Hi, I need you to design a micromouse for our university robotics team: a self-contained maze robot with a mouse-shaped shell, ears, eyes and nose included, because it also goes to school visits. We'd build about five a year, counting spares. It runs in the classic maze: 180 mm cells, white walls 50 mm high and 12 mm thick, so 168 mm passages, with floor joints that step by up to 0.5 mm. It has to turn on the spot in a passage and fit diagonally between the posts, where 110 mm is clear. Keep it under 200 g. It should reach 1 m/s within one cell and 3 m/s on a long straight. It also needs to back against a wall to square itself up.

Students will be hard on it. It will hit a wall at 3 m/s, and the battery must stay put when it does. Somebody will lean on it, say 20 N on one wheel. Code will hang with the robot pushing against a wall, and that mustn't cook a motor. I want 15 minutes on a charge from a 7.4 V supply like our other robots, with an average draw of about 2 W. Charging and loading code, even onto a hung controller, should go through a USB-C cable with the shell on.

Aim for about €500 each in bought parts, material and outside work; student hours are free. The faculty workshop has lathes, mills, a laser cutter, sheet-metal and wood benches, printers, a small press and an electronics lab. Outside we can use the usual board houses, gear cutters, foundries, moulders, platers and catalogue suppliers. Anything that wears or breaks should be replaceable by a student with hand tools.

## Design

**What the maze sets**

The 110 mm between posts limits the width, and the 168 mm passage limits the turning circle. For 1 m/s within 180 mm the robot needs 1²/(2 × 0.18) = 2.8 m/s². At the 200 g limit, that is 0.56 N at the floor.

The hardest load is the wall. I assume the robot stops from 3 m/s within 2 mm, which is 2,250 m/s². A 17 g battery then pushes forward with 38 N.

**Four driven tyres, two motors**

Two wheels and a sliding skid would be simpler. The skid would take weight off the driven tyres and drag over every floor joint. Four wheels keep all the weight on rubber, and the robot steers by running its sides at different speeds.

One motor per wheel loses on mass and price: two more 18 g motors would take it past 200 g. So each side has one motor for both wheels.

The price of four wheels is scrubbing in turns. Turning about the middle of the wheels at a friction coefficient of 1 takes 1.96 N × 13.5 mm = 26.5 mN·m. Over the 84.6 mm track that is 0.31 N a side, or 3.4 mN·m at the wheels.

**Gears that also lift the motor**

One pinion sits between the two wheel gears of a side, so both wheels turn the same way without an idler. The axles are 27 mm apart and the tyres 22 mm across. The 17 mm motor must lie above the board, whose top is 7.6 mm off the floor. At module 0.3 that needs at least 97 teeth in the pair; with 96 the can would touch the board. I use 31 and 66 teeth, which gives a ratio of 2.13 and 0.3 mm under the motor.

The coreless motor is rated at 2.1 mN·m and gives 3.8 at a 1 A limit. With 90% gear efficiency a side has 2.1 × 2.13 × 0.9 = 4.0 mN·m, and 7.2 at peak. The rated figure covers the turn. Driving straight, it gives 2 × 4.0/11 = 0.73 N, or 3.6 m/s². At 3 m/s the motor turns at about 5,500 rpm, well below its free speed of about 14,000.

**Wheels held from one side**

A second 6.5 mm bracket outside each wheel would make the robot 110 mm wide and fill the diagonal gap. The wheels therefore run on fixed stub axles held from inside, and the width is 97 mm.

Each aluminium hub has two flanged 3 × 6 × 2.5 mm bearings. With 20 N at the middle of the tyre, 10.4 mm from the supporting collar, the 2.98 mm stainless journal sees 208 N·mm/2.6 mm³ = 80 MPa, a third of the 240 MPa or so at which 303 yields. The nut's preload on the 1.9 mm thread relief isn't calculated yet; it needs a set tightening torque. A brass collar runs through the acetal bracket, so the axle nut clamps only metal and the plastic cannot creep under it.

**The circuit board as chassis**

A separate FR4 chassis plate of the same outline and thickness would add about 24 g, which the 200 g limit cannot spare. The 1.6 mm circuit board is therefore the frame. Notches for the wheels also square the drive brackets, each of which has a lip in its notch.

Two acetal skids hang 1 mm off the floor and catch the nose or tail when the robot pitches. A 0.5 mm step between the axles dips the nose skid by 0.5 × 43.5/27 = 0.8 mm, so the tyres stay down.

**Seeing the walls**

Two sensors look 35 degrees outward from straight ahead and two look square to the sides. Each pairs an infrared emitter with a phototransistor, 17.1 and 11.2 mm above the floor, well below the wall tops. Solid black PETG holders keep stray light out, and two pegs pressed into the board set each aim. The emitters are lit for 50 µs in every millisecond, which takes 0.05 W: four running steadily at 45 mA from 5 V would take 0.9 W of the 2 W budget.

The sensors' leads plug into contacts soldered into the board. A holder comes off with its pair after one screw and nut, where soldered leads would need an iron.

**Keeping the battery in place**

A strap alone would let the pack slide forward. The cradle has a pocket with a front wall 8 mm high, above the middle of the 12 mm pack. The wall spreads 38 N over about 220 mm², or 0.17 MPa on the pouch. Before the side fences help, the tray behind it bends with 38 N × 7 mm/26.5 mm³ = 10 MPa; I allow 17 across printed layers. The strap only holds the pack down.

**A shell that squares the robot**

The PLA shell has a flat rear wall 76 mm wide. It is the rearmost surface, with its screw heads sunk, so it meets the maze wall first. The shell slides 8 mm forward under two hooks and takes two screws. No wire is fixed to it.

The ears are cups with a 1.5 mm back, and the wall is 1 mm thick along the body. Solid ears and 1.3 mm all over would add about 5 g, which the weight cannot spare. The thinner wall will crack sooner, so the snout keeps its 1.3 mm.

**Power, hung code and wires**

The two-cell 300 mAh pack holds 2.2 Wh. The USB-C socket at the nose serves a balancing charger and a serial bridge. A button on the board's left edge starts the controller's own boot loader at switch-on, so a hung controller can be reloaded with the shell on.

Shunts limit each winding to 1 A. A time-out circuit lets the motor bridge sleep 47 ms after the controller's pulses stop. A stalled winding then takes about 4.3 W × 0.047 s = 0.2 J.

Motor leads arch back to keyed plugs, and the battery leads pass forward over the right motor. The controller is a plug-in module, keyed so that it seats only one way. No wire crosses a moving joint.

**Making five a year**

No production mould for the shell pays at five a year, so the shell, cradle and sensor holders are printed. The shell and cradle stand on their rear faces and the holders lie on their backs, which keeps support small. The brackets are milled, with pilot and collar seats reamed in one set-up, because their spacing sets the gear mesh. Hubs, axles, spacers, collars and skids are turned; gears are turned and hobbed. The silicone tyres need only a small two-part press mould. Motors, bearings, connectors and screws are bought.

**Build and service**

Solder the boards, then fit the sensors and skids. Build each side as a unit: collars, motor, pinion, then wheels. Screw both units to the board from below and plug in motors and controller. The cradle, battery and shell follow.

A tyre stretches off by hand. A motor change is the long job: the shell, the cradle and that side's drive come off the board, then the drive's two wheels and its pinion, because the pinion covers the motor screws. I accept that for the narrow drive.

**Check against the brief**

- Turning in 168 mm: met. The circle is 143 mm if the robot pivots 12 mm ahead of the wheel centre, as I expect with two thirds of the weight on the front axle. About the wheel centre it is 164 mm.
- Diagonals, 110 mm: met at 97 mm; steering accuracy is to be tested.
- Floor joints, 0.5 mm: met by calculation, but with only 0.3 mm left under the wheel gears and 0.2 mm under the nose skid. Tyre wear and squash come off both gaps and are still to be measured, to set when a tyre must be changed.
- Mass under 200 g: to be tested, and doubtful. The pieces, printed solid, add up to about 192 g, which leaves 8 g for the small electronic parts and wires. I allow 6 g for these, but their list has still to be added up, and that holds up the release.
- 1 m/s in one cell: met by calculation, 3.6 against 2.8 m/s². 3 m/s: to be tested, with tyre grip.
- Squaring on a wall: met, 76 mm wide.
- Wall crash: to be tested; the battery's hold is only calculated. The snout leads the board by 0.5 mm and may crack; a spare is one print.
- 20 N on a wheel: the axle is calculated in bending only; its nut's preload is still to be calculated and the whole drive to be tested.
- Hung code: to be tested. The windings have no fuses of their own, so the time-out must be proved on every board.
- 7.4 V: met. 15 minutes: to be tested. The pack allows 8.9 W on average, but continuous rated load takes 9.6 W and would last 14 minutes.
- 2 W average: to be tested, and doubtful. Logic and encoders can take 0.2 A from the 5 V rail, or 1 W, and the emitters' short pulses take 0.05 W. That leaves the motors less than 1 W, so the logic must draw less. Halving the controller's clock speed would help, but isn't in the design yet; the current it saves has to be worked out before release. The walls are read once a millisecond, or every 3 mm at 3 m/s.
- USB-C with the shell on: met. The separate debug socket needs the shell off.
- Mouse shape: met, with ears, eyes and nose.
- Hand-tool repair: met for tyres, whole wheels, motors, battery, skids and sensors. Wheel gears and outboard bearings are pressed in place, so they are changed with the wheel, and each robot needs a spare wheel complete with gear and bearings, which isn't in the parts list yet. Missed for the USB socket and power switch, which are soldered. May students solder in a new USB socket or switch, or should these sit on plug-in boards, which add weight and which the model doesn't have? A skid must be changed before it wears 0.6 mm, where its screw ends.
- €500: not costed; bought parts, material and outside work must be priced before release. Two motors instead of four, printed parts and the board as chassis serve it.

design.py (build123d, millimetres) builds the pieces and their assembly, and ends with product, the parts list, where each made piece names the folder of its shop programs. Its other words: bodies: what moves as one, the first standing still; joins: how the copies of a body hold; joints: a tree, each at 0 in the pose drawn; holds_by: the pair that keeps a setting, or hand, or load; stops: copies that meet at the end of a range; couples: gears, screws, belts and cables; rolls: how it runs on the floor; cables: drawn only; order: each copy with the way it comes from, and how far; show: about six seconds of the product at work; along: threaded on before the wire is fixed; in_place: wound, tied or threaded where it sits; yearly: how many are made in a year; spec: the ratings, loads, sizes and flows of such a product; drives: what moves each axis. Part 1 of 2:

FILE: design.py
import math
from collections import namedtuple

from build123d import *


# Four-wheel micromouse. The origin lies on the floor amid the wheels; the nose points to -x, the left side is -y.
# The front axle bears two thirds of the weight, so the robot turns on the spot about a point 12 ahead of the origin; its paths are planned for that point.

# Chassis board
board_front, board_rear, board_width, board_corner, board_t = -76, 32, 90, 18, 1.6
board_z = 6
deck = board_z + board_t
notch_length = 50
notch_y, router_r = 29, 1  # inner edge of the wheel notches
m2_hole, m2_print_hole = 2.2, 2.4
lead_in, seat_lead_in = 0.3, 0.2

# Shell
shell_rear, shell_z, shell_half, shell_height = 34, 27.5, 38, 33
snout = [(-76.5, 0), (-74, 5.7), (-67, 15.4), (-52, 28.3), (-32, 36.3), (-13, shell_half)]  # x, half width
shell_wall, rear_wall = 1, shell_rear - board_rear  # the snout, which hits the maze wall first, keeps about 1.3
sunk_head_d, head_sink = 4.48, 0.1  # ISO 10642 M2 heads lie under the rear wall, whose full width squares the robot on a maze wall
snout_inside = [(-73.5, 0), (-71.5, 6), (-66, 14.4), (-51.4, 27.1), (-31.8, 35), (-13, shell_half - shell_wall)]
ear_x, ear_y, ear_z, ear_d, ear_t, dish_d, dish_depth = -30.5, 14.8, 56, 27, 8, 19, 6.5
ear_rim, ear_back_d = 1.5, 14  # behind the rim the ear tapers at 45 degrees, which saves weight and support
eye_at, eye_size, eye_roll, eye_pitch = (-44.5, 14.4, 51), (11, 6.3, 3.9), 24, 24
nose_at, nose_size, nose_pitch = (-68.3, 0, 37.8), (7, 4.3, 3), 48
ledge_front, ledge_y, ledge_t, ledge_lead_in = -14, 33, 1.6, 0.6  # two ledges rest on the cradle and slide under its hooks

# Wheels
wheel_d, wheelbase, tyre_out, tyre_w, tyre_r = 22, 27, 48.5, 12.4, 1
axle_z = wheel_d / 2
lip_d, recess_d = 15.5, 12
rim_d, lip_w, recess_depth, tyre_stretch = 14.5, 1, 8.5, 0.4
spigot_d, gear_w, gear_grip = 10, 3, 0.06

# Gearing: one pinion between the two wheel gears of a side, 20 degree involute teeth
module, pinion_teeth, wheel_teeth, backlash, pressure_angle = 0.3, 31, 66, 0.04, 20
pinion_w, pinion_hub_d, pinion_hub_l = 3, 5.5, 3
set_screw_d, set_screw_pitch, set_screw_l, set_screw_key, set_screw_z = 1.6, 0.35, 2, 0.7, -1.3  # its key passes between the bracket and the wheel gears
ratio = wheel_teeth / pinion_teeth
centre_distance = module * (pinion_teeth + wheel_teeth) / 2
motor_rise = math.sqrt(centre_distance**2 - (wheelbase / 2) ** 2)
motor_z = axle_z + motor_rise

# Drive bracket
bracket_in, bracket_t, bracket_half, bracket_top_half, bracket_shoulder, bracket_r = 24, 6.5, 21.5, 15.5, 10, 1.5
bracket_out, bracket_h = bracket_in + bracket_t, shell_z - deck
key_h, key_play = 1.5, 0.1  # the lip that squares the bracket in the board's notch
key_t = bracket_out - notch_y - key_play
motor_pocket_w, motor_pocket_depth = 18, 2.6
screw_recess_d, screw_recess_depth = 15, 1.3  # for the motor screws and their washers; at 0.05 N m these press the acetal with about 15 MPa
washer_bore, washer_d, washer_t = 1.7, 4, 0.3  # ISO 7089, size 1.6
base_screw_x, base_screw_y, top_screw_x, top_screw_y = 18.5, 26.5, 12, 27.25
m2_tap_depth, m2_drill_depth = 5.2, 6.5

# MF63ZZ flanged bearings on fixed stub axles
bearing_bore, bearing_d, bearing_w, flange_d, flange_w, inner_ring_d, shield_d = 3, 6, 2.5, 7.2, 0.6, 3.8, 5.2
bearing_grip, bearing_slip, slip_l = 0.01, 0.01, 3  # the outboard bearing is pressed in up to its flange and locates the wheel; the inboard one slides in its seat
bearing_float = 0.1  # gap under the inboard flange, which takes up the scatter of hub and spacer
journal_d, sleeve_d, sleeve_bore = 2.98, 4.7, 3.1
collar_l, collar_flange_d, collar_flange_t = 1.4, 7, 1
collar_seat_d, collar_grip, collar_proud = 4.6, 0.03, 0.1  # the collar's shank runs through the bracket, so the axle's nut clamps only metal
collar_shank_l = bracket_t + collar_proud
hub_in = bracket_out + collar_l + flange_w + bearing_float
hub_l = tyre_out - hub_in
seat_l = hub_l - recess_depth
spacer_l = seat_l - 2 * (bearing_w - flange_w) + bearing_float
axle_head_y, axle_head_l, axle_key, axle_key_depth = hub_in + seat_l + flange_w, 3, 2, 1.8
axle_thread, axle_pitch, axle_thread_l, relief_d, relief_w = 2.5, 0.45, 5, 1.9, 1.1
journal_l, journal_lead_in = axle_head_y - bracket_in - 1.5, (journal_d - axle_thread) / 2

# Coreless motor, 17 across: pilot 6, two M1.6 on a 10 circle
motor_d, motor_l, encoder_l, pilot_d, pilot_l, motor_screw_circle, motor_screw_hole = 17, 20, 4, 6, 1, 10, 1.8
shaft_d, shaft_play, shaft_l, flat_l, flat_depth, outlet = 2, 0.02, 13, 10, 0.2, (1, 4, 3)
motor_face = bracket_in + motor_pocket_depth
flat_r = (shaft_d - shaft_play) / 2 - flat_depth
pinion_y = motor_face + shaft_l - flat_l + pinion_hub_l  # the step at the end of the flat stops the pinion's hub, with the teeth in line with the wheel gears

# Wall sensors: the front middle of each holder on the right side, and its aim from straight ahead
sensors = [((-66.8, 35.7), 35), ((-30.6, 41), 90)]
holder_w, holder_l, holder_h = 7, 7.5, 13
lug_reach, lug_l, lug_h, lug_screw = 9.2, 6, 3.2, (4.3, 6.4)
emitter_z, emitter_d, receiver_z, receiver_d, lamp_play = 9.5, 5, 3.6, 3, 0.1
pegs, peg_d, peg_l, peg_grip = [(6.7, -2.4), (6.7, 8.1)], 2, 1.4, 0.05  # two pegs, pressed into the board, set the aim
emitter_reach, receiver_reach, lead_pitch, lead_d, lead_tail = 4.6, 2.2, 2.54, 0.5, 0.8
contact_d, contact_hole, contact_flange_d, contact_flange_t = 1.3, 1.4, 1.8, 0.3  # the sensors' leads plug into contacts in the board

# Cradle and battery
tray_t, tray_front, tray_half, tray_waist, tray_taper = 2, -15.5, 35.7, 29.8, (17, 23.5)
tray_top = shell_z + tray_t
battery_x, battery_size = 9.5, (17, 45, 12)
battery_play, fence_t, fence_lead_in = 0.3, 1.6, 0.6
fence_h, front_wall_t, back_stop_w = 8, 2, 5  # the front wall rises past the pack's middle and takes its load in a crash; the strap only holds it down
fence_y, battery_lead_z = battery_size[1] / 2 + battery_play, 10  # the leads leave above the front wall
post_y, post_z, post_d, post_l, insert_d, insert_l = 26.3, 35, 7, 7, 3, 4
hook_l, hook_t, hook_reach, hook_play, shell_slide = 5, 2, 2.3, 0.3, 8
strap_w, strap_t, strap_play = 8, 1, 0.5
leg_t, leg_rib_y = 2, 28.2
foot_screw, foot_l = (27.7, 33), 6.6

# Skids under nose and tail; a 4 degree change of slope needs a gap of 0.8 to keep the tyres down. Their M2 x 6 screws end 0.6 above the soles
skid_xs, skid_d, skid_r, skid_gap = (-57, 28), 6, 1.5, 1

# Controller module on two 2.54 mm strips
module_x, module_size, module_corner = -34, (40, 23), 2
strip_ways, strip_pitch, strip_y, strip_pin, strip_hole, socket_strip_h, pin_strip_h, strip_pin_l = 15, 2.54, 8.89, 0.64, 1, 8.5, 2.5, 6
key_way = 10  # from the nose: plugged in both sockets and without a pin in both headers, so the module seats neither turned nor shifted
module_z = deck + socket_strip_h + pin_strip_h

# JST PH and XH top-entry sockets
Series = namedtuple("Series", "name pitch ends width offset height mated hole")
Socket = namedtuple("Socket", "series ways middle turn")
PH, XH = Series("PH", 2, 3.9, 4.5, -0.55, 6, 8, 0.75), Series("XH", 2.5, 4.9, 5.75, -0.5, 7, 9.8, 0.95)
socket_wall, socket_floor, plug_key = 0.5, 1.4, 1.2
sockets = {"left motor": Socket(PH, 6, (23.5, -16), 90), "right motor": Socket(PH, 6, (23.5, 16), 270),  # one pin order, pin 1 outboard on both sides
           "battery": Socket(XH, 4, (-39, 20), 270), "serial": Socket(PH, 3, (-59, 8), 90)}
module_sockets = {"module": Socket(PH, 3, (16, 0), 90), "debug": Socket(PH, 5, (10, 0), 90)}

# USB Type-C receptacle on the nose: shell 8.94 x 3.26, mouth 8.34 x 2.56, tongue 6.69 x 0.7
usb_at, usb_shell, usb_mouth, usb_tongue = (-72.3, -2), (7.3, 8.94, 3.26), (6.2, 8.34, 2.56), (4.5, 6.69, 0.7)
usb_dimple_x, usb_dimple_d, usb_dimple_depth = 1, 1.4, 0.15

switch_at, switch_body, slider, switch_throw = (29.6, 17), (2.6, 6.7, 1.5), (4.2, 1.3, 0.9), 1.5

LOW = (Align.CENTER, Align.CENTER, Align.MIN)
HIGH = (Align.CENTER, Align.CENTER, Align.MAX)
sides = (-1, 1)  # left, right
holder_places = {side: [Pos(x, side * y) * Rot(0, 0, -side * aim) for (x, y), aim in sensors] for side in sides}


def on_holders(x, y):
    """Where a point of the left-hand holder lies on the board, for all four holders."""
    return [(place * Pos(x, -side * y)).position for side in sides for place in holder_places[side]]


def socket_place(socket):
    return Pos(socket.middle) * Rot(0, 0, socket.turn)


def row(ways, pitch):
    return [((k - (ways - 1) / 2) * pitch, 0) for k in range(ways)]


def pin_row(socket):
    return row(socket.ways, socket.series.pitch)


strip_pins = [place for way, place in enumerate(row(strip_ways, strip_pitch), 1) if way != key_way]
bracket_screws = [(x * base_screw_x, side * base_screw_y) for side in sides for x in sides]
tray_screws = [(x * top_screw_x, side * top_screw_y) for side in sides for x in sides]
foot_screws = [(foot_screw[0], side * foot_screw[1]) for side in sides]
holder_screws = [(p.X, p.Y) for p in on_holders(*lug_screw)]
peg_holes = [(p.X, p.Y) for peg in pegs for p in on_holders(*peg)]
skids = [(x, 0) for x in skid_xs]


def board_outline():
    with BuildSketch() as outline:
        with Locations((board_front, 0)):
            Rectangle(board_rear - board_front, board_width, align=(Align.MIN, Align.CENTER))
        fillet(outline.vertices().group_by(Axis.X)[0], board_corner)
        with Locations(*[(0, side * (notch_y + board_width / 2)) for side in sides]):
            RectangleRounded(notch_length, board_width, router_r, mode=Mode.SUBTRACT)
    return outline.sketch


def make_chassis_board():
    with BuildPart() as board:
        with BuildSketch():
            add(board_outline())
            with Locations(*bracket_screws, *foot_screws, *holder_screws, *skids):
                Circle(m2_hole / 2, mode=Mode.SUBTRACT)
            with Locations(*peg_holes):
                Circle(peg_d / 2, mode=Mode.SUBTRACT)
            for reach in (emitter_reach, receiver_reach):
                with Locations(*on_holders(holder_l + reach, lead_pitch / 2), *on_holders(holder_l + reach, -lead_pitch / 2)):
                    Circle(contact_hole / 2, mode=Mode.SUBTRACT)
            with Locations((module_x, 0)), GridLocations(strip_pitch, 2 * strip_y, strip_ways, 2):
                Circle(strip_hole / 2, mode=Mode.SUBTRACT)
            for socket in sockets.values():
                with Locations(socket_place(socket)), Locations(*pin_row(socket)):
                    Circle(socket.series.hole / 2, mode=Mode.SUBTRACT)
        extrude(amount=board_t)
    return board.part


def module_outline():
    with BuildSketch() as outline:
        RectangleRounded(*module_size, module_corner)
    return outline.sketch


def make_controller_board():
    with BuildPart() as board:
        with BuildSketch():
            add(module_outline())
            with GridLocations(strip_pitch, 2 * strip_y, strip_ways, 2):
                Circle(strip_hole / 2, mode=Mode.SUBTRACT)
            for socket in module_sockets.values():
                with Locations(socket_place(socket)), Locations(*pin_row(socket)):
                    Circle(socket.series.hole / 2, mode=Mode.SUBTRACT)
        extrude(amount=board_t)
    return board.part


def half_body(rows, rear, height):
    """An ogive snout and a barrel, turned half round the rim's centre line and flattened to their height."""
    rows = [(x - shell_rear, w) for x, w in rows]
    half = rows[-1][1]
    with BuildPart() as body:
        with BuildSketch():
            with BuildLine():
                Spline(rows, tangents=[(0, 1), (1, 0)])
                Polyline(rows[-1], (rear, half), (rear, 0), rows[0])
            make_face()
        revolve(axis=Axis.X, revolution_arc=180)
        scale(by=(1, 1, height / half), about=(0, 0, 0))
    return body.part


def oval(size):
    """An ellipsoid with these half axes."""
    with BuildPart() as bump:
        Sphere(1, rotation=(0, 90, 0))
        scale(by=size)
    return bump.part


def dished_ear():
    dish_r = (dish_d**2 / 4 + dish_depth**2) / (2 * dish_depth)
    with BuildPart() as ear:
        with BuildSketch(Plane.XZ):
            with BuildLine():
                Polyline((0, -dish_d / 2), (0, -ear_d / 2), (ear_rim, -ear_d / 2), (ear_t, -ear_back_d / 2), (ear_t, 0), (dish_depth, 0))
                RadiusArc((dish_depth, 0), (0, -dish_d / 2), dish_r)
            make_face()
        revolve(axis=Axis.X)
    return ear.part


def make_shell():
    """The origin is the middle of the rear wall's lower edge."""
    origin = Pos(-shell_rear, 0, -shell_z)
    room = half_body(snout_inside, -rear_wall, shell_height - shell_wall)
    with BuildPart() as shell:
        add(half_body(snout, 0, shell_height))
        for side in sides:
            add(origin * Pos(ear_x, side * ear_y, ear_z) * dished_ear())
            add(origin * Pos(eye_at[0], side * eye_at[1], eye_at[2]) * Rot(-side * eye_roll, -eye_pitch, 0) * oval(eye_size))
        add(origin * Pos(nose_at) * Rot(0, -nose_pitch, 0) * oval(nose_size))
        add(room, mode=Mode.SUBTRACT)
        with BuildSketch(Plane.YZ.offset(-rear_wall / 2)):
            with Locations((ledge_y, tray_t)):
                Rectangle(shell_half - shell_wall / 2 - ledge_y, ledge_t, align=(Align.MIN, Align.MIN))
            mirror(about=Plane.YZ)
        extrude(amount=ledge_front - shell_rear + rear_wall / 2)
        tips = shell.edges().filter_by_position(Axis.X, ledge_front - shell_rear - 0.01, ledge_front - shell_rear + 0.01)
        chamfer(tips.filter_by(Axis.Y).group_by(Axis.Z)[-1], ledge_lead_in)
        with Locations(Plane.YZ), Locations(*[(side * post_y, post_z - shell_z) for side in sides]):
            CounterSinkHole(m2_print_hole / 2, sunk_head_d / 2 + head_sink, rear_wall, counter_sink_angle=90)  # screws into the cradle
    return shell.part


def make_cradle():
    """Battery tray with its pocket, shell posts, shell hooks and two rear legs. The origin is the middle of the tray's lower rear edge."""
    drop, up = shell_z - deck, post_z - shell_z
    front, bay = tray_front - board_rear, battery_x - board_rear
    wide, narrow = (x - board_rear for x in tray_taper)
    hook, stem_y, lip_z = ledge_front - board_rear, ledge_y - hook_play, tray_t + ledge_t + hook_play
    run_out = hook + hook_l + hook_reach
    pocket_front, pocket_rear = bay - battery_play, bay + battery_size[0] + battery_play
    wall, strap_y, stop_y = pocket_front - front_wall_t, strap_w / 2 + strap_play, fence_y - back_stop_w
    with BuildPart() as cradle:
        with BuildSketch():
            Polygon((0, 0), (0, tray_waist), (narrow, tray_waist), (wide, tray_half), (front, tray_half), (front, bracket_in),
                    (wall, bracket_in), (wall, strap_y), (bay, strap_y), (bay, 0), align=None)
        extrude(amount=tray_t)
        # Back stop, side fence and front wall, which is open in the middle for the strap
        with BuildSketch(Plane.XY.offset(tray_t)):
            Polygon((0, stop_y), (0, fence_y + fence_t), (wall, fence_y + fence_t), (wall, strap_y), (pocket_front, strap_y),
                    (pocket_front, fence_y), (pocket_rear, fence_y), (pocket_rear, stop_y), align=None)
        extrude(amount=fence_h)
        rim = cradle.edges().group_by(Axis.Z)[-1]
        chamfer(rim.filter_by_position(Axis.X, pocket_front - 0.01, pocket_rear + 0.01).filter_by_position(Axis.Y, 0, fence_y + 0.01), fence_lead_in)
        with BuildSketch(Plane.YZ):
            with Locations((post_y, up)):
                Circle(post_d / 2)
                Rectangle(post_d, up, align=(Align.CENTER, Align.MAX))
        extrude(amount=-post_l)
        # The hook's stem and lip run out at 45 degrees toward the rear, so that they print without support
        with BuildSketch(Plane.XZ.offset(-stem_y)):
            Polygon((hook, tray_t), (run_out + lip_z + hook_t - tray_t, tray_t), (run_out, lip_z + hook_t), (hook, lip_z + hook_t), align=None)
        extrude(amount=hook_t)
        with BuildSketch(Plane.XY.offset(lip_z)):
            Polygon((hook, stem_y), (run_out, stem_y), (hook + hook_l, stem_y + hook_reach), (hook, stem_y + hook_reach), align=None)
        extrude(amount=hook_t)
        with Locations((0, leg_rib_y, -drop)):
            corner = (Align.MAX, Align.MIN, Align.MIN)
            Box(leg_t, tray_half - leg_rib_y, drop + tray_t, align=corner)
            Box(foot_l, tray_waist - leg_rib_y, drop, align=corner)
            Box(foot_l, tray_half - leg_rib_y, lug_h, align=corner)
        mirror(about=Plane.XZ)
        chamfer(cradle.edges().filter_by(Axis.Z).group_by(Axis.X)[0], 1)
        with Locations((bay + battery_size[0], 0, 0)):
            Box(strap_t + 0.6, 2 * strap_y, tray_t, align=(Align.MIN, Align.CENTER, Align.MIN), mode=Mode.SUBTRACT)
        with Locations(*[(x - board_rear, y, tray_t) for x, y in tray_screws]):
            Hole(m2_print_hole / 2, tray_t)
        with Locations(*[(x - board_rear, y, lug_h - drop) for x, y in foot_screws]):
            Hole(m2_print_hole / 2, lug_h)
        with Locations(Plane.YZ), Locations(*[(side * post_y, up) for side in sides]):
            Hole(insert_d / 2, post_l)
    return cradle.part


def sensor_holder():
    """Emitter above, both looking along -x and glued in with their flanges on the rear face. The origin is the middle of the front foot."""
    with BuildPart() as holder:
        with BuildSketch(Plane.YZ):
            Rectangle(holder_w, holder_h - holder_w / 2, align=(Align.CENTER, Align.MIN))
            with Locations((0, holder_h - holder_w / 2)):
                Circle(holder_w / 2)
        extrude(amount=holder_l)
        with Locations((holder_l, 0, 0)):
            Box(lug_l, lug_reach, lug_h, align=(Align.MAX, Align.MIN, Align.MIN))
        fillet(holder.edges().filter_by(Axis.Z).group_by(Axis.Y)[-1].sort_by(Axis.X)[0], 1.5)
        with Locations(*pegs):
            Cylinder((peg_d + peg_grip) / 2, peg_l, align=HIGH)
        chamfer(holder.edges().group_by(Axis.Z)[0], lead_in)
        split(bisect_by=Plane.YZ.offset(holder_l), keep=Keep.BOTTOM)
        with Locations((*lug_screw, lug_h)):
            Hole(m2_print_hole / 2, lug_h)
        for z, d in ((emitter_z, emitter_d), (receiver_z, receiver_d)):
            with Locations(Plane.YZ.offset(holder_l)), Locations((0, z)):
                CounterSinkHole((d + lamp_play) / 2, (d + lamp_play) / 2 + seat_lead_in, holder_l, counter_sink_angle=90)
    return holder.part


def make_left_sensor_holder():
    return sensor_holder()


def make_right_sensor_holder():
    with BuildPart() as holder:
        add(sensor_holder())
        mirror(about=Plane.XZ, mode=Mode.REPLACE)
    return holder.part


bracket_corners = [(-bracket_half, -key_h), (bracket_half, -key_h), (bracket_half, bracket_shoulder), (bracket_top_half, bracket_h), (-bracket_top_half, bracket_h), (-bracket_half, bracket_shoulder)]
axle_holes = [(side * wheelbase / 2, axle_z - deck) for side in sides]
motor_hole = (0, motor_z - deck)
motor_screw_holes = [(0, motor_z - deck + side * motor_screw_circle / 2) for side in sides]


def make_drive_bracket():
    """x along the robot, y up from the board's top, z outward from the inner face."""
    with BuildPart() as bracket:
        with BuildSketch() as outline:
            Polygon(*bracket_corners, align=None)
            fillet(outline.vertices(), bracket_r)
        extrude(amount=bracket_t)
        Box(2 * bracket_half, key_h, bracket_t - key_t, align=(Align.CENTER, Align.MAX, Align.MIN), mode=Mode.SUBTRACT)
        with BuildSketch():
            with Locations(motor_hole):
                Circle(motor_pocket_w / 2)
                Rectangle(motor_pocket_w, bracket_h, align=(Align.CENTER, Align.MAX))
        extrude(amount=motor_pocket_depth, mode=Mode.SUBTRACT)
        with Locations(Plane.XY.offset(bracket_t)):
            with Locations(motor_hole):
                Hole(screw_recess_d / 2, screw_recess_depth)
            with Locations(*axle_holes):
                CounterSinkHole(collar_seat_d / 2, collar_seat_d / 2 + lead_in, counter_sink_angle=90)
            with Locations(*motor_screw_holes):
                Hole(motor_screw_hole / 2)
        with Locations(Location((*motor_hole, motor_pocket_depth), (180, 0, 0))):
            CounterSinkHole(pilot_d / 2, pilot_d / 2 + lead_in, counter_sink_angle=90)
        for side in sides:
            with Locations(Location((side * base_screw_x, 0, base_screw_y - bracket_in), (90, 0, 0)), Location((side * top_screw_x, bracket_h, top_screw_y - bracket_in), (-90, 0, 0))):
                Cylinder(1, m2_tap_depth, align=HIGH, mode=Mode.SUBTRACT)
                Cylinder(0.8, m2_drill_depth, align=HIGH, mode=Mode.SUBTRACT)
    return bracket.part


seat_d, slip_d = bearing_d - bearing_grip, bearing_d + bearing_slip
rim_from, rim_to = hub_l - tyre_w + lip_w, hub_l - lip_w


def make_hub():
    """z outward from the gear's end; the spigot is knurled."""
    c, s = lead_in, seat_lead_in
    with BuildPart() as hub:
        with BuildSketch(Plane.XZ):
            Polygon((slip_d / 2 + s, 0), (spigot_d / 2 - c, 0), (spigot_d / 2, c), (spigot_d / 2, gear_w), (lip_d / 2 - c, gear_w), (lip_d / 2, gear_w + c),
                    (lip_d / 2, rim_from), (rim_d / 2, rim_from), (rim_d / 2, rim_to), (lip_d / 2, rim_to), (lip_d / 2, hub_l - c), (lip_d / 2 - c, hub_l),
                    (recess_d / 2 + c, hub_l), (recess_d / 2, hub_l - c), (recess_d / 2, seat_l), (seat_d / 2 + s, seat_l), (seat_d / 2, seat_l - s),
                    (seat_d / 2, slip_l), (slip_d / 2, slip_l), (slip_d / 2, s), align=None)
        revolve(axis=Axis.Z)
    return hub.part


def make_tyre():
    """z outward from the inner flank. It is stretched 3% onto the hub's rim, and grips there between the two lips."""
    with BuildPart() as tyre:
        Cylinder(wheel_d / 2, tyre_w, align=LOW)
        fillet(tyre.edges().filter_by(GeomType.CIRCLE), tyre_r)
        with Locations((0, 0, tyre_w), Location((0, 0, 0), (180, 0, 0))):
            CounterBoreHole((rim_d - tyre_stretch) / 2, lip_d / 2, lip_w)
    return tyre.part


def gear_outline(teeth):
    """Involute teeth, the first one on +x, each thinned by the backlash."""
    pitch_r, pressure = module * teeth / 2, math.radians(pressure_angle)
    base_r, tip_r, root_r = pitch_r * math.cos(pressure), pitch_r + module, pitch_r - 1.25 * module

    def flank(r, tooth, way):
        roll = math.acos(min(base_r / r, 1))
        half = (math.pi * module / 2 - backlash) / (2 * pitch_r) + math.tan(pressure) - pressure - math.tan(roll) + roll
        angle = 2 * math.pi * tooth / teeth + way * half
        return r * math.cos(angle), r * math.sin(angle)

    with BuildSketch() as outline:
        with BuildLine():
            for k in range(teeth):
                ThreePointArc(*[flank(r, k, -1) for r in (root_r, pitch_r, tip_r)])
                Line(flank(tip_r, k, -1), flank(tip_r, k, 1))
                ThreePointArc(*[flank(r, k, 1) for r in (tip_r, pitch_r, root_r)])
                Line(flank(root_r, k, 1), flank(root_r, k + 1, -1))
        make_face()
    return outline.sketch


def make_wheel_gear():
    outline, bore = gear_outline(wheel_teeth), spigot_d - gear_grip
    with BuildPart() as gear:
        extrude(outline, amount=gear_w, dir=(0, 0, 1))
        with Locations((0, 0, gear_w), Location((0, 0, 0), (180, 0, 0))):
            CounterSinkHole(bore / 2, bore / 2 + lead_in, counter_sink_angle=90)
    return gear.part


def make_pinion():
    """z = 0 between hub and teeth. The D-shaped bore slides onto the motor's shaft up to the end of the flat, and a set screw on the flat holds it there.
    With the wheels off it slides off again and frees the motor's screws."""
    outline = gear_outline(pinion_teeth)
    with BuildPart() as pinion:
        extrude(outline, amount=pinion_w, dir=(0, 0, 1))
        Cylinder(pinion_hub_d / 2, pinion_hub_l, align=HIGH)
        chamfer(pinion.edges().sort_by(Axis.Z)[0], lead_in)
        with BuildSketch(Plane.XY.offset(-pinion_hub_l)):
            Circle(shaft_d / 2)
            split(bisect_by=Plane.YZ.offset(shaft_d / 2 - flat_depth), keep=Keep.BOTTOM)
        extrude(amount=pinion_hub_l + pinion_w, mode=Mode.SUBTRACT)
        with Locations(Plane.YZ.offset(pinion_hub_d / 2)), Locations((0, set_screw_z)):
            Hole(set_screw_d / 2, pinion_hub_d / 2)
    return pinion.part


def make_stub_axle():
    """A shoulder screw with a hexagon socket; z = 0 under the head."""
    end, neck = -journal_l - axle_thread_l, -journal_l - relief_w
    with BuildPart() as axle:
        with BuildSketch(Plane.XZ):
            Polygon((0, end), (axle_thread / 2 - lead_in, end), (axle_thread / 2, end + lead_in), (axle_thread / 2, neck), (relief_d / 2, neck), (relief_d / 2, -journal_l),
                    (axle_thread / 2, -journal_l), (journal_d / 2, journal_lead_in - journal_l), (journal_d / 2, 0), (sleeve_d / 2, 0),
                    (sleeve_d / 2, axle_head_l - lead_in), (sleeve_d / 2 - lead_in, axle_head_l), (0, axle_head_l), align=None)
        revolve(axis=Axis.Z)
        with BuildSketch(Plane.XY.offset(axle_head_l)):
            RegularPolygon(axle_key / 2, 6, major_radius=False)
        extrude(amount=-axle_key_depth, mode=Mode.SUBTRACT)
    return axle.part


def make_bearing_spacer():
    with BuildPart() as spacer:
        Cylinder(sleeve_d / 2, spacer_l, align=LOW)
        Hole(sleeve_bore / 2)
    return spacer.part


def make_axle_collar():
    """A flanged bush; z = 0 on the bracket's outer face. Its nose bears on the inner ring, and the axle's nut on the end of its shank."""
    with BuildPart() as collar:
        Cylinder((collar_seat_d + collar_grip) / 2, collar_shank_l, align=HIGH)
        chamfer(collar.edges().sort_by(Axis.Z)[0], seat_lead_in)
        Cylinder(collar_flange_d / 2, collar_flange_t, align=LOW)
        Cylinder(sleeve_d / 2, collar_l, align=LOW)
        Hole(bearing_bore / 2)
    return collar.part


def make_skid():
    """Tapped M2 through; z = 0 on the face under the board."""
    with BuildPart() as skid:
        Cylinder(skid_d / 2, board_z - skid_gap, align=HIGH)
        fillet(skid.edges().sort_by(Axis.Z)[0], skid_r)
        Hole(1)
    return skid.part


# Bought parts


def make_bearing_inner_ring():
    with BuildPart() as ring:
        Cylinder(inner_ring_d / 2, bearing_w, align=LOW)
        Hole(bearing_bore / 2)
    return ring.part


def make_bearing_outer_ring():
    """With its flange on z = 0 and its two shields set back from the faces."""
    with BuildPart() as ring:
        Cylinder(bearing_d / 2, bearing_w, align=LOW)
        Cylinder(flange_d / 2, flange_w, align=LOW)
        with Locations((0, 0, bearing_w), Location((0, 0, 0), (180, 0, 0))):
            CounterBoreHole(inner_ring_d / 2 + 0.02, shield_d / 2, 0.2)
    return ring.part


def make_motor():
    """Can, pilot and encoder cap; the leads leave the cap toward +x."""
    with BuildPart() as motor:
        Cylinder(motor_d / 2, motor_l, align=HIGH)
        chamfer(motor.edges().filter_by(GeomType.CIRCLE), lead_in)
        Cylinder(pilot_d / 2 - 0.01, pilot_l, align=LOW)
        with Locations((motor_d / 2, 0, encoder_l / 2 - motor_l)):
            Box(2 * outlet[0], outlet[1], outlet[2])
        with BuildSketch(Plane.XY.offset(encoder_l - motor_l)):
            Circle(motor_d / 2)
            Circle(motor_d / 2 - 0.2, mode=Mode.SUBTRACT)
        extrude(amount=0.3, mode=Mode.SUBTRACT)
        Hole(shaft_d / 2 + 0.02)
        with GridLocations(0, motor_screw_circle, 1, 2):
            Cylinder(0.8, 2.6, align=HIGH, mode=Mode.SUBTRACT)
    return motor.part


def make_motor_shaft():
    """With a flat toward +x."""
    with BuildPart() as shaft:
        with Locations((0, 0, shaft_l)):
            Cylinder((shaft_d - shaft_play) / 2, shaft_l + motor_l - 0.5, align=HIGH)
        chamfer(shaft.edges().sort_by(Axis.Z)[-1], lead_in)
        with Locations((flat_r, 0, shaft_l)):
            Box(shaft_d, shaft_d, flat_l, align=(Align.MIN, Align.CENTER, Align.MAX), mode=Mode.SUBTRACT)
    return shaft.part


def lamp(d, length, reach, height):
    """A leaded optical part looking along -x from its flange, the leads bent down through the board."""
    with BuildPart() as body:
        with BuildSketch():
            with BuildLine():
                Polyline((d / 2 - length, d / 2), (0, d / 2), (0, d / 2 + 0.4), (1, d / 2 + 0.4), (1, 0), (-length, 0))
                RadiusArc((-length, 0), (d / 2 - length, d / 2), d / 2)
            make_face()
        revolve(axis=Axis.X)
        for side in sides:
            y = side * lead_pitch / 2
            with BuildLine() as lead:
                FilletPolyline((0.5, y, 0), (reach, y, 0), (reach, y, -height - board_t - lead_tail), radius=0.8)
            with BuildSketch(Plane.YZ.offset(0.5)):
                with Locations((y, 0)):
                    Circle(lead_d / 2)
            sweep(path=lead.line)
    return body.part


def make_emitter():
    return lamp(emitter_d, 7.6, emitter_reach, emitter_z)


def make_phototransistor():
    return lamp(receiver_d, 4.2, receiver_reach, receiver_z)


def make_lead_contact():
    """Open below, for one lead of a sensor; z = 0 under its flange, on the board."""
    with BuildPart() as socket:
        Cylinder(contact_d / 2, board_t + lead_tail, align=HIGH)
        Cylinder(contact_flange_d / 2, contact_flange_t, align=LOW)
        Hole(lead_d / 2)
    return socket.part


def jst_socket(socket):
    """Top entry, with the slot for the plug's key; the origin is the middle of the pin row, on the board."""
    size = socket.series
    length = (socket.ways - 1) * size.pitch + size.ends
    with BuildPart() as body:
        with Locations((0, size.offset, 0)):
            Box(length, size.width, size.height, align=LOW)
        with Locations((0, size.offset, socket_floor)):
            Box(length - 2 * socket_wall, size.width - 2 * socket_wall, size.height, align=LOW, mode=Mode.SUBTRACT)
            Box(plug_key + 0.2, size.width, size.height, align=(Align.CENTER, Align.MIN, Align.MIN), mode=Mode.SUBTRACT)
        with Locations((0, 0, -board_t - lead_tail)), Locations(*pin_row(socket)):
            Cylinder(lead_d / 2, board_t + lead_tail + size.height - 1, align=LOW)
    return body.part


def jst_plug(socket):
    size = socket.series
    length = (socket.ways - 1) * size.pitch + size.ends
    with BuildPart() as plug:
        with Locations((0, size.offset, socket_floor)):
            Box(length - 2 * socket_wall, size.width - 2 * socket_wall, size.mated - socket_floor, align=LOW)
            Box(plug_key, size.width / 2, size.mated - socket_floor, align=(Align.CENTER, Align.MIN, Align.MIN))
        with Locations((0, size.offset, size.mated)):
            Box(length, size.width, 1, align=HIGH)
        with Locations((0, 0, socket_floor)), Locations(*pin_row(socket)):
            Cylinder(lead_d / 2, size.height - socket_floor, align=LOW, mode=Mode.SUBTRACT)
    return plug.part


def make_socket_strip():
    with BuildPart() as strip:
        Box(strip_ways * strip_pitch, strip_pitch, socket_strip_h, align=LOW)
        with Locations(*row(strip_ways, strip_pitch)):
            Cylinder(strip_pin / 2, board_t + lead_tail, align=HIGH)
        with Locations((0, 0, socket_strip_h)), Locations(*strip_pins):
            Hole(strip_pin / 2, strip_pin_l + 0.5)
    return strip.part


def make_pin_strip():
    with BuildPart() as strip:
        Box(strip_ways * strip_pitch, strip_pitch, pin_strip_h, align=LOW)
        with Locations((0, 0, -strip_pin_l)), Locations(*strip_pins):
            Cylinder(strip_pin / 2, strip_pin_l + pin_strip_h + board_t + lead_tail, align=LOW)
    return strip.part


def make_usb_socket():
    """The mouth looks along -x; the origin is the middle of the underside."""
    with BuildPart() as socket:
        mouth = Plane.YZ.offset(-usb_shell[0] / 2).shift_origin((-usb_shell[0] / 2, 0, usb_shell[2] / 2))
        with BuildSketch(mouth):
            RectangleRounded(*usb_shell[1:], 1.3)
        extrude(amount=usb_shell[0])
        with BuildSketch(mouth):
            RectangleRounded(*usb_mouth[1:], 1)
        extrude(amount=usb_mouth[0], mode=Mode.SUBTRACT)
        with BuildSketch(mouth.offset(usb_mouth[0])):
            Rectangle(*usb_tongue[1:])
        extrude(amount=-usb_tongue[0])
        with Locations((usb_dimple_x, 0, usb_shell[2])):
            Hole(usb_dimple_d / 2, usb_dimple_depth)
    return socket.part


def make_power_switch():
    with BuildPart() as body:
        Box(*switch_body, align=LOW)
        with Locations((0.5, 0, switch_body[2] / 2)):
            Box(switch_body[0], slider[1] + switch_throw, slider[2] + 0.1, mode=Mode.SUBTRACT)
    return body.part


def make_switch_slider():
    with BuildPart() as knob:
        Box(*slider, align=(Align.MIN, Align.CENTER, Align.CENTER))
    return knob.part


def make_battery():
    with BuildPart() as pack:
        Box(*battery_size, align=(Align.MIN, Align.CENTER, Align.MIN))
        fillet(pack.edges(), 1)
    return pack.part


def make_strap():
    """A closed loop round the battery and the tray; the origin is the battery's."""
    length, height = battery_size[0], battery_size[2] + tray_t
    with BuildPart() as strap:
        with BuildSketch(Plane.XZ):
            with Locations((length / 2, height / 2 - tray_t)):
                RectangleRounded(length + 2 * strap_t, height + 2 * strap_t, strap_t)
                Rectangle(length, height, mode=Mode.SUBTRACT)
        extrude(amount=strap_w / 2, both=True)
    return strap.part


def pan_screw(length, d=2, head_d=4, head_h=1.6):
    """ISO 7045, cross recess."""
    with BuildPart() as screw:
        Cylinder(head_d / 2, head_h, align=LOW)
        fillet(screw.edges().sort_by(Axis.Z)[-1], 0.85)
        Cylinder(d / 2, length, align=HIGH)
        with Locations((0, 0, head_h)), PolarLocations(0, 2, angular_range=180):
            Box(2.1, 0.5, 1, align=HIGH, mode=Mode.SUBTRACT)
    return screw.part


def cap_screw(d, length, head_d, key):
    """ISO 4762."""
    with BuildPart() as screw:
        Cylinder(head_d / 2, d, align=LOW)
        chamfer(screw.edges().sort_by(Axis.Z)[-1], d / 12)
        Cylinder(d / 2, length, align=HIGH)
        with BuildSketch(Plane.XY.offset(d)):
            RegularPolygon(key / 2, 6, major_radius=False)
        extrude(amount=-0.55 * d, mode=Mode.SUBTRACT)
    return screw.part


def sunk_screw(length, d=2, key=1.3):
    """ISO 10642; z = 0 on top of the head."""
    with BuildPart() as screw:
        Cone(d / 2, sunk_head_d / 2, (sunk_head_d - d) / 2, align=HIGH)
        Cylinder(d / 2, length, align=HIGH)
        with BuildSketch():
            RegularPolygon(key / 2, 6, major_radius=False)
        extrude(amount=-0.8, mode=Mode.SUBTRACT)
    return screw.part


def make_set_screw():
    """ISO 4026; z = 0 on its top face."""
    with BuildPart() as screw:
        Cylinder(set_screw_d / 2, set_screw_l, align=HIGH)
        chamfer(screw.edges().sort_by(Axis.Z)[0], 0.2)
        with BuildSketch():
            RegularPolygon(set_screw_key / 2, 6, major_radius=False)
        extrude(amount=-0.8, mode=Mode.SUBTRACT)
    return screw.part


def make_motor_washer():
    with BuildPart() as washer:
        Cylinder(washer_d / 2, washer_t, align=LOW)
        Hole(washer_bore / 2)
    return washer.part


def lock_nut(d, flats, body_h, height):
    """ISO 10511, with its nylon ring on top."""
    with BuildPart() as nut:
        with BuildSketch():
            RegularPolygon(flats / 2, 6, major_radius=False)
        extrude(amount=body_h)
        Cylinder(0.45 * flats, height, align=LOW)
        Hole(d / 2)
    return nut.part


def make_insert():
    with BuildPart() as insert:
        Cylinder(insert_d / 2, insert_l, align=HIGH)
        Hole(1)
    return insert.part


# Places. The right drive is the left one turned half round, so wheels count: left front, left rear, right rear, right front.
drives = [Rot(0, 0, 0), Rot(0, 0, 180)]
FLIP = Rot(180, 0, 0)


def on_axles(y):
    return [drive * Pos(x * wheelbase / 2, -y, axle_z) * Rot(90, 0, 0) for drive in drives for x in sides]


def on_motors(y):
    return [drive * Pos(0, -y, motor_z) * Rot(90, 0, 0) for drive in drives]


def mesh_turn(x):
    """The turn at which the wheel gear on that side of the pinion meshes with it."""
    toward = math.degrees(math.atan2(-motor_rise, x * wheelbase / 2))
    return toward + 180 - (180 - toward * pinion_teeth) / wheel_teeth

holders = [Pos(0, 0, deck) * place for side in sides for place in holder_places[side]]
# Four contacts to a holder: two for the emitter, then two for the phototransistor
contact_places = [place * Pos(holder_l + reach, side * lead_pitch / 2) for place in holders for reach in (emitter_reach, receiver_reach) for side in sides]
socket_places = {name: Pos(0, 0, deck) * socket_place(socket) for name, socket in sockets.items()}
socket_places.update({name: Pos(module_x, 0, module_z + board_t) * socket_place(socket) for name, socket in module_sockets.items()})
washer_places = [place * Pos(0, k * motor_screw_circle / 2) for place in on_motors(bracket_out - screw_recess_depth) for k in sides]
bearing_places = on_axles(bracket_out + collar_l) + [place * FLIP for place in on_axles(axle_head_y)]

if __name__ == "__main__":
    left_holder, right_holder, emitter, phototransistor = make_left_sensor_holder(), make_right_sensor_holder(), make_emitter(), make_phototransistor()
    bracket, motor, shaft, pinion, gear, hub, tyre = make_drive_bracket(), make_motor(), make_motor_shaft(), make_pinion(), make_wheel_gear(), make_hub(), make_tyre()
    axle, spacer, collar, inner_ring, outer_ring = make_stub_axle(), make_bearing_spacer(), make_axle_collar(), make_bearing_inner_ring(), make_bearing_outer_ring()
    socket_strip, pin_strip, skid, lead_contact = make_socket_strip(), make_pin_strip(), make_skid(), make_lead_contact()
    motor_socket, motor_plug, serial_socket, serial_plug = jst_socket(sockets["left motor"]), jst_plug(sockets["left motor"]), jst_socket(sockets["serial"]), jst_plug(sockets["serial"])
    screw, holder_screw, foot_cap_screw, motor_screw = pan_screw(6), pan_screw(8), cap_screw(2, 8, 3.8, 1.5), cap_screw(1.6, 5, 3, 1.5)
    shell_screw, set_screw, washer = sunk_screw(6), make_set_screw(), make_motor_washer()
    board_nut, axle_nut, insert = lock_nut(2, 4, 1.6, 2.2), lock_nut(axle_thread, 5, 2, 2.75), make_insert()
    assembly = Compound(children=[
        Pos(0, 0, board_z) * make_chassis_board(),  # Chassis board-1
        Pos(module_x, 0, module_z) * make_controller_board(),  # Controller board-1
        Pos(shell_rear, 0, shell_z) * make_shell(),  # Shell-1
        Pos(board_rear, 0, shell_z) * make_cradle(),  # Cradle-1
        *[place * left_holder for place in holders[:2]],  # Left sensor holder
        *[place * right_holder for place in holders[2:]],  # Right sensor holder
        *[place * Pos(holder_l, 0, emitter_z) * emitter for place in holders],  # Emitter
        *[place * Pos(holder_l, 0, receiver_z) * phototransistor for place in holders],  # Phototransistor
        *[place * lead_contact for place in contact_places],  # Lead contact
        *[drive * Pos(0, -bracket_in, deck) * Rot(90, 0, 0) * bracket for drive in drives],  # Drive bracket
        *[place * drive * motor for place, drive in zip(on_motors(motor_face), drives)],  # Motor
        *[place * shaft for place in on_motors(motor_face)],  # Motor shaft
        *[place * pinion for place in on_motors(pinion_y)],  # Pinion
        *[place * Rot(0, 0, mesh_turn(x)) * gear for place, x in zip(on_axles(hub_in), 2 * sides)],  # Wheel gear
        *[place * hub for place in on_axles(hub_in)],  # Hub
        *[place * tyre for place in on_axles(tyre_out - tyre_w)],  # Tyre
        *[place * axle for place in on_axles(axle_head_y)],  # Stub axle
        *[place * spacer for place in on_axles(bracket_out + collar_l + bearing_w)],  # Bearing spacer
        *[place * collar for place in on_axles(bracket_out)],  # Axle collar
        *[place * inner_ring for place in bearing_places],  # Bearing inner ring
        *[place * outer_ring for place in bearing_places],  # Bearing outer ring
        *[place * FLIP * axle_nut for place in on_axles(bracket_in - collar_proud)],  # Axle nut
        *[place * washer for place in washer_places],  # Motor washer
        *[place * Pos(0, 0, washer_t) * motor_screw for place in washer_places],  # Motor screw
        *[place * Pos(flat_r + set_screw_l, 0, set_screw_z) * Rot(0, 90, 0) * set_screw for place in on_motors(pinion_y)],  # Set screw
        *[Pos(x, y, board_z) * skid for x, y in skids],  # Skid
        *[Pos(module_x, side * strip_y, deck) * socket_strip for side in sides],  # Socket strip
        *[Pos(module_x, side * strip_y, deck + socket_strip_h) * pin_strip for side in sides],  # Pin strip
        *[socket_places[name] * motor_socket for name in ("left motor", "right motor")],  # Motor socket
        *[socket_places[name] * motor_plug for name in ("left motor", "right motor")],  # Motor plug
        *[socket_places[name] * serial_socket for name in ("serial", "module")],  # Serial socket
        *[socket_places[name] * serial_plug for name in ("serial", "module")],  # Serial plug
        socket_places["debug"] * jst_socket(module_sockets["debug"]),  # Debug socket-1
        socket_places["battery"] * jst_socket(sockets["battery"]),  # Battery socket-1
        socket_places["battery"] * jst_plug(sockets["battery"]),  # Battery plug-1
        Pos(*usb_at, deck) * make_usb_socket(),  # USB socket-1
        Pos(*switch_at, deck) * make_power_switch(),  # Power switch-1
        Pos(*switch_at, deck) * Pos(0.55 - switch_body[0] / 2, -switch_throw / 2, switch_body[2] / 2) * make_switch_slider(),  # Switch slider-1
        Pos(battery_x, 0, tray_top) * make_battery(),  # Battery-1
        Pos(battery_x, 0, tray_top) * make_strap(),  # Battery strap-1
        *[Pos(board_rear, side * post_y, post_z) * Rot(0, 90, 0) * insert for side in sides],  # Insert
        *[Pos(x, y, deck + lug_h) * holder_screw for x, y in holder_screws],  # Holder screw
        *[Pos(x, y, board_z) * FLIP * screw for x, y in bracket_screws],  # Bracket screw
        *[Pos(x, y, tray_top) * screw for x, y in tray_screws],  # Tray screw
        *[Pos(x, y, deck) * screw for x, y in skids],  # Skid screw
        *[Pos(shell_rear - head_sink, side * post_y, post_z) * Rot(0, 90, 0) * shell_screw for side in sides],  # Shell screw
        *[Pos(x, y, deck + lug_h) * foot_cap_screw for x, y in foot_screws],  # Foot screw
        *[Pos(x, y, board_z) * FLIP * board_nut for x, y in holder_screws + foot_screws],  # Lock nut
    ])

maze_cell = 180
crash_newtons = 38  # the 17 g pack, stopped from 3 m/s within 2 mm
UP, DOWN, FORWARD, BACK = [0, 0, 1], [0, 0, -1], [-1, 0, 0], [1, 0, 0]
wheel_names = ["left front wheel", "left rear wheel", "right rear wheel", "right front wheel"]
motor_names = ["left motor", "right motor"]
holder_names = ["Left sensor holder-1", "Left sensor holder-2", "Right sensor holder-1", "Right sensor holder-2"]


def copies(name, *numbers):
    return [f"{name}-{n}" for n in numbers]


def put(names, way, travel):
    return {"put": [names] if isinstance(names, str) else names, "from": list(way), "travel": travel}


def sensor_steps(n):
    back = (holders[n - 1] * Pos(1, 0, 0)).position - holders[n - 1].position
    return {"group": f"sensor {n}", "steps": [{"put": [holder_names[n - 1]]}, put(f"Phototransistor-{n}", back, 8), put(f"Emitter-{n}", back, 12)]}


def wheel_steps(n, out, inward):
    return {"group": f"wheel {n}", "steps": [
        {"put": [f"Hub-{n}"]}, put(f"Wheel gear-{n}", inward, 6), put([f"Bearing outer ring-{n + 4}", f"Bearing inner ring-{n + 4}"], out, 12), put(f"Bearing spacer-{n}", inward, 10),
        put([f"Bearing outer ring-{n}", f"Bearing inner ring-{n}"], inward, 6), put(f"Tyre-{n}", out, 16), put(f"Stub axle-{n}", out, 30)]}


def drive_steps(n):
    out, inward, pair = [0, sides[n - 1], 0], [0, -sides[n - 1], 0], (2 * n - 1, 2 * n)
    screws = [{"group": f"motor screw {k}", "steps": [{"put": [f"Motor screw-{k}"]}, put(f"Motor washer-{k}", inward, 6)]} for k in pair]
    return [*[wheel_steps(k, out, inward) for k in pair], *screws, {"group": f"drive {n}", "steps": [
        {"put": [f"Drive bracket-{n}"]}, put(copies("Axle collar", *pair), out, 10),
        put([f"Motor-{n}", f"Motor shaft-{n}"], inward, 20), *[put(f"@motor screw {k}", out, 10) for k in pair],
        put(f"Pinion-{n}", out, 12), put(f"Set screw-{n}", (BACK, FORWARD)[n - 1], 25),
        *[put(f"@wheel {k}", out, 20) for k in pair], put(copies("Axle nut", *pair), inward, 22)]}]


def wire(d, colour, *stops):
    return {"d": d, "finish": f"{colour} plastic", "through": [["frame", list(point), list(way)] for point, way in stops]}


def contact(name, pin):
    """Where the wire of that pin leaves its plug."""
    socket = {**sockets, **module_sockets}[name]
    return (socket_places[name] * Pos(*pin_row(socket)[pin - 1], socket.series.mated)).position


def motor_wires(side):
    """Pins 1 to 6 of either plug: encoder ground, B, A, encoder supply, winding plus, winding minus."""
    wires, x = [], motor_d / 2 + outlet[0]
    for k, colour in enumerate(("brown", "white", "blue", "orange", "red", "black")):
        end, level = contact(motor_names[side > 0], k + 1), k % 3 - 1
        start = Vector(x, side * (motor_face - motor_l + encoder_l / 2 + (0.5 - k // 3) * 1.2), motor_z - 1.2 * level)
        crown = Vector(end.X - 4.5, (start.Y + 5 * end.Y) / 6, end.Z + 5)
        wires.append(wire(0.8, colour, (start, BACK), (crown, (1, (end.Y - start.Y) / 14, 0)), (end, DOWN)))
    return wires


def battery_wires():
    """Pins 1 to 4: plus, minus, tap between the cells, thermistor."""
    wires, z = [], tray_top + battery_lead_z
    for pin, (d, colour) in enumerate(((1.3, "red"), (1.3, "black"), (1, "blue"), (1, "white")), 1):
        end = contact("battery", pin)
        y = battery_size[1] / 2 - 1 - 2 * pin
        wires.append(wire(d, colour, ((battery_x, y, z), FORWARD), ((end.X + 12, end.Y, z - 7), (-1, 0, -0.5)), (end, DOWN)))
    return wires


def serial_wire(pin, colour, loop):
    start, end = contact("module", pin), contact("serial", pin)
    points = [start, *map(Vector, loop), end]
    ways = [UP, *[((b - p).normalized() + (p - a).normalized()) for a, p, b in zip(points, points[1:], points[2:])], DOWN]
    return wire(1, colour, *zip(points, ways))


yellow_loop = [(-20, -8, 34), (-26, -19, 28), (-33.5, -30, 19.5), (-39, -35.8, 17.8), (-45.5, -38.4, 17.5), (-51.5, -37.6, 18), (-57.2, -31.6, 19.8), (-60.3, -24, 19.5), (-60, -14, 19), (-59, 0, 21.5)]
green_loop = [(-22, -5, 36), (-28, -18, 27), (-34, -28.5, 17.5), (-42, -33, 13), (-49, -31.5, 11.6), (-56, -25.5, 11.3), (-62, -16, 11.8), (-65, -6.5, 14.5), (-63, 4, 21)]

product = {
    "name": "Micromouse maze robot with a mouse-shaped shell",
    "yearly": 5,
    "pieces": {
        "Chassis board": {"folder": "chassis_board", "material": "FR4", "finish": "#dc9a2e plastic"},
        "Controller board": {"folder": "controller_board", "material": "FR4", "finish": "#dc9a2e plastic"},
        "Shell": {"folder": "shell", "material": "PLA", "finish": "#25272d plastic"},
        "Cradle": {"folder": "cradle", "material": "PETG", "finish": "black plastic"},
        "Left sensor holder": {"folder": "left_sensor_holder", "material": "PETG", "finish": "black plastic"},
        "Right sensor holder": {"folder": "right_sensor_holder", "material": "PETG", "finish": "black plastic"},
        "Drive bracket": {"folder": "drive_bracket", "material": "acetal (POM)", "finish": "black plastic"},
        "Pinion": {"folder": "pinion", "material": "brass C360", "finish": "brass",
                   "threads": [{"male": False, "d": set_screw_d, "pitch": set_screw_pitch, "from": [pinion_hub_d / 2, 0, set_screw_z], "to": [shaft_d / 2 - flat_depth, 0, set_screw_z]}]},
        "Wheel gear": {"folder": "wheel_gear", "material": "acetal (POM)", "finish": "dark grey plastic"},
        "Hub": {"folder": "hub", "material": "aluminium 6061-T6", "finish": "aluminium"},
        "Tyre": {"folder": "tyre", "material": "silicone", "finish": "#77787c plastic"},
        "Stub axle": {"folder": "stub_axle", "material": "stainless steel 303", "finish": "stainless steel",
                      "threads": [{"male": True, "d": axle_thread, "pitch": axle_pitch, "from": [0, 0, -journal_l - axle_thread_l], "to": [0, 0, -journal_l - relief_w]}]},
        "Bearing spacer": {"folder": "bearing_spacer", "material": "brass C360", "finish": "brass"},
        "Axle collar": {"folder": "axle_collar", "material": "brass C360", "finish": "brass"},
        "Skid": {"folder": "skid", "material": "acetal (POM)", "finish": "white plastic"},
        "Motor": {"bought": "coreless DC motor 17 x 20, 6 V 2 W, with 2 mm D shaft and 512-line encoder for 3.3 V", "material": "steel", "finish": "steel", "grams": 17.2,
                  "threads": [{"male": False, "d": 1.6, "pitch": 0.35, "from": [0, k * motor_screw_circle / 2, 0], "to": [0, k * motor_screw_circle / 2, -2.6]} for k in sides]},
        "Motor shaft": {"bought": "coreless DC motor 17 x 20, 6 V 2 W, with 2 mm D shaft and 512-line encoder for 3.3 V", "material": "steel", "finish": "steel", "grams": 0.8},
        "Bearing inner ring": {"bought": "flanged ball bearing MF63ZZ 3 x 6 x 2.5", "material": "bearing steel 100Cr6", "finish": "steel", "grams": 0.08},
        "Bearing outer ring": {"bought": "flanged ball bearing MF63ZZ 3 x 6 x 2.5", "material": "bearing steel 100Cr6", "finish": "steel", "grams": 0.26},
        "Emitter": {"bought": "infrared LED SFH 4550, 5 mm, 850 nm, 100 mA", "material": "epoxy", "finish": "clear", "grams": 0.3},
        "Phototransistor": {"bought": "phototransistor SFH 309 FA, 3 mm", "material": "epoxy", "finish": "black plastic", "grams": 0.15},
        "Lead contact": {"bought": "pin receptacle for 0.5 mm leads, open below, for soldering in", "material": "brass C360", "finish": "brass", "grams": 0.03},
        "Battery": {"bought": "LiPo battery pack 2S 7.4 V 300 mAh 25C, with protection board, cell tap and 10k thermistor on a 4-wire lead", "material": "lithium polymer", "finish": "#b8bcc4 plastic", "grams": 17},
        "Battery strap": {"bought": "hook-and-loop strap 8 mm", "material": "fabric", "finish": "red fabric", "grams": 0.3},
        "Socket strip": {"bought": "socket strip 1 x 15, 2.54 mm, 3 A, with keying plug", "material": "PBT-GF30", "finish": "black plastic", "grams": 1},
        "Pin strip": {"bought": "pin header 1 x 15, 2.54 mm, 3 A, one pin left out", "material": "PBT-GF30", "finish": "black plastic", "grams": 0.7},
        "Motor socket": {"bought": "JST B6B-PH-K socket, 2 A", "material": "PA6", "finish": "white plastic", "grams": 0.3},
        "Motor plug": {"bought": "JST PHR-6 plug, 2 A", "material": "PA6", "finish": "white plastic", "grams": 0.3},
        "Serial socket": {"bought": "JST B3B-PH-K socket, 2 A", "material": "PA6", "finish": "white plastic", "grams": 0.15},
        "Serial plug": {"bought": "JST PHR-3 plug, 2 A", "material": "PA6", "finish": "white plastic", "grams": 0.15},
        "Debug socket": {"bought": "JST B5B-PH-K socket, 2 A", "material": "PA6", "finish": "white plastic", "grams": 0.25},
        "Battery socket": {"bought": "JST B4B-XH-A socket, 3 A", "material": "PA6", "finish": "white plastic", "grams": 0.4},
        "Battery plug": {"bought": "JST XHP-4 plug, 3 A", "material": "PA6", "finish": "white plastic", "grams": 0.4},
        "USB socket": {"bought": "USB-C receptacle, 16 pins, top mount", "material": "stainless steel 304", "finish": "#55575c steel", "grams": 0.5},
        "Power switch": {"bought": "slide switch PCM12, 0.3 A, with detent", "material": "PA6", "finish": "steel", "grams": 0.05},
        "Switch slider": {"bought": "slide switch PCM12, 0.3 A, with detent", "material": "PA6", "finish": "black plastic"},
        "Insert": {"bought": "INSERT M2x4"},
        **{f"{name} screw": {"bought": "ISO7045 M2x6"} for name in ("Bracket", "Tray", "Skid")},
        "Shell screw": {"bought": "ISO10642 M2x6"},
        "Holder screw": {"bought": "ISO7045 M2x8"},
        "Foot screw": {"bought": "ISO4762 M2x8", "finish": "blackened steel"},
        "Motor screw": {"bought": "ISO4762 M1.6x5"},
        "Motor washer": {"bought": "plain washer 1.7 x 4 x 0.3, ISO 7089", "material": "stainless steel 304", "finish": "stainless steel"},
        "Set screw": {"bought": "ISO4026 M1.6x2"},
        "Lock nut": {"bought": "ISO10511 M2"},
        "Axle nut": {"bought": "ISO10511 M2.5"},
    },
    "bodies": {
        "frame": ["Chassis board-1"],
        "slider": ["Switch slider-1"],
        **{name: [f"Hub-{n}", f"Tyre-{n}", f"Wheel gear-{n}", *copies("Bearing outer ring", n, n + 4)] for n, name in enumerate(wheel_names, 1)},
        **{name: [f"Motor shaft-{n}", f"Pinion-{n}", f"Set screw-{n}"] for n, name in enumerate(motor_names, 1)},
    },
    # The motor screws and set screws go in with low-strength thread-locking compound, which their keys undo cold; it is not listed
    "joins": [
        *[[part, f"Hub-{n}", "press"] for n in (1, 2, 3, 4) for part in (f"Wheel gear-{n}", f"Bearing outer ring-{n + 4}")],
        *[[f"Axle collar-{n}", f"Drive bracket-{(n + 1) // 2}", "press"] for n in (1, 2, 3, 4)],
        *[[holder, "Chassis board-1", "press"] for holder in holder_names],
        *[[f"{part}-{n}", holder, "glue"] for n, holder in enumerate(holder_names, 1) for part in ("Emitter", "Phototransistor")],
        *[[f"{part}-{n}", f"Lead contact-{4 * n - k}", "press"] for n in (1, 2, 3, 4) for part, k in (("Emitter", 3), ("Emitter", 2), ("Phototransistor", 1), ("Phototransistor", 0))],
        *[[part, "Chassis board-1", "solder"] for part in copies("Lead contact", *range(1, 17))],
        *[[f"{a}-{n}", f"{b}-{n}", "press"] for n in (1, 2) for a, b in (("Pin strip", "Socket strip"), ("Motor plug", "Motor socket"), ("Serial plug", "Serial socket"))],
        *[[part, "Chassis board-1", "solder"] for part in (*copies("Socket strip", 1, 2), *copies("Motor socket", 1, 2), "Serial socket-1", "Battery socket-1", "USB socket-1", "Power switch-1")],
        *[[part, "Controller board-1", "solder"] for part in (*copies("Pin strip", 1, 2), "Serial socket-2", "Debug socket-1")],
        *[[part, "Cradle-1", "press"] for part in copies("Insert", 1, 2)],
        ["Battery plug-1", "Battery socket-1", "press"], ["Battery strap-1", "Battery-1", "tie"], ["Battery strap-1", "Cradle-1", "tie"],
    ],
    "joints": [{"name": name, "type": "hinge", "on": "frame", "moves": name, "at": list(place.position), "axis": [0, -1, 0]}
               for name, place in zip(wheel_names + motor_names, on_axles(hub_in + seat_l / 2) + on_motors(motor_face))]
    + [{"name": "power", "type": "slide", "on": "frame", "moves": "slider", "at": [*switch_at, deck + switch_body[2] / 2], "axis": [0, 1, 0], "range": [0, switch_throw], "holds_by": ["Switch slider-1", "Power switch-1"]}],
    "stops": [{"joint": "power", "at": end, "between": ["Switch slider-1", "Power switch-1"]} for end in (0, switch_throw)],
    "couples": [
        {"follows": "left motor", "drive": "left rear wheel", "ratio": -ratio, "between": ["Pinion-1", "Wheel gear-2"]},
        {"follows": "left front wheel", "drive": "left motor", "ratio": -1 / ratio, "between": ["Wheel gear-1", "Pinion-1"]},
        {"follows": "right motor", "drive": "right rear wheel", "ratio": -ratio, "between": ["Pinion-2", "Wheel gear-3"]},
        {"follows": "right front wheel", "drive": "right motor", "ratio": -1 / ratio, "between": ["Wheel gear-4", "Pinion-2"]},
    ],
    # The motor gives 2.1 mN m rated and 3.8 at the bridge's 1 A limit, through one stage of 90%; 15,600 degrees a second is 3 m/s
    "drives": [{"joint": joint, "by": [f"Motor-{n}", f"Motor shaft-{n}"], "rated": 0.004, "peak": 0.0072, "speed": 15600} for n, joint in enumerate(wheel_names[1:3], 1)],
    "rolls": {"along": FORWARD, "wheels": [[name, f"Tyre-{n}"] for n, name in enumerate(wheel_names, 1)]},
    # Rails: 7.4 V, 1.3 A rated and 2.2 A peak, from the battery by the red and black leads to its socket BT1 (3 A a contact), the 3 A fuse F1 and the main switch Q1;
    #        6 V, 1.1 A rated and 2 A peak, from the step-down converter U1, for the motors alone; D7 returns their braking current to the battery;
    #        5 V, 0.4 A, from the step-down converter U8, for the emitters and U2; 3.3 V, 0.2 A, from the regulator U2, for logic and encoders.
    # Charging: 5 V, 0.5 A from the USB socket to the charger U7, which gives the battery 0.3 A with the shell on and the switch off.
    #        It balances the cells by the blue lead and reads the pack's thermistor by the white one.
    # Left and right motor: one half each of the bridge U3, limited to 1 A by a 1 W shunt, by the red and black wires of J2 and J3 (2 A a contact).
    #        The time-out U9 keeps the bridge awake for 47 ms after each pulse that the controller's stall check sends by software, once a millisecond.
    #        When an encoder stands under power, or the firmware hangs, the pulses end and the bridge sleeps: in 47 ms a stalled winding takes 0.2 J.
    # Encoders: 3.3 V by orange and brown, channels A and B by blue and white in the same plugs, to two timers of the controller.
    # Wall sensors: plugged into contacts in the board; Q2 to Q5 pulse the emitters at 45 mA for 0.05 ms in every millisecond.
    # Gyroscope U4: on the board, by I2C. USB bridge U6: to the controller's USART1 by the yellow and green pair; the TVS array U10 guards its data lines at the socket.
    # Programming: the mode button on the left edge lifts BOOT0. Held while the robot is switched on, it starts the controller's own boot loader,
    #        so USB loads a blank or hung controller with the shell on. The module's keyed debug socket carries 3.3 V, SWCLK, ground, SWDIO and reset.
    # Stop: the slide switch at the tail opens Q1 and cuts the 6, 5 and 3.3 V rails. The bridge brakes by shorting the windings; there is no holding brake.
    "cables": [*motor_wires(-1), *motor_wires(1), *battery_wires(), serial_wire(1, "yellow", yellow_loop), serial_wire(3, "green", green_loop)],
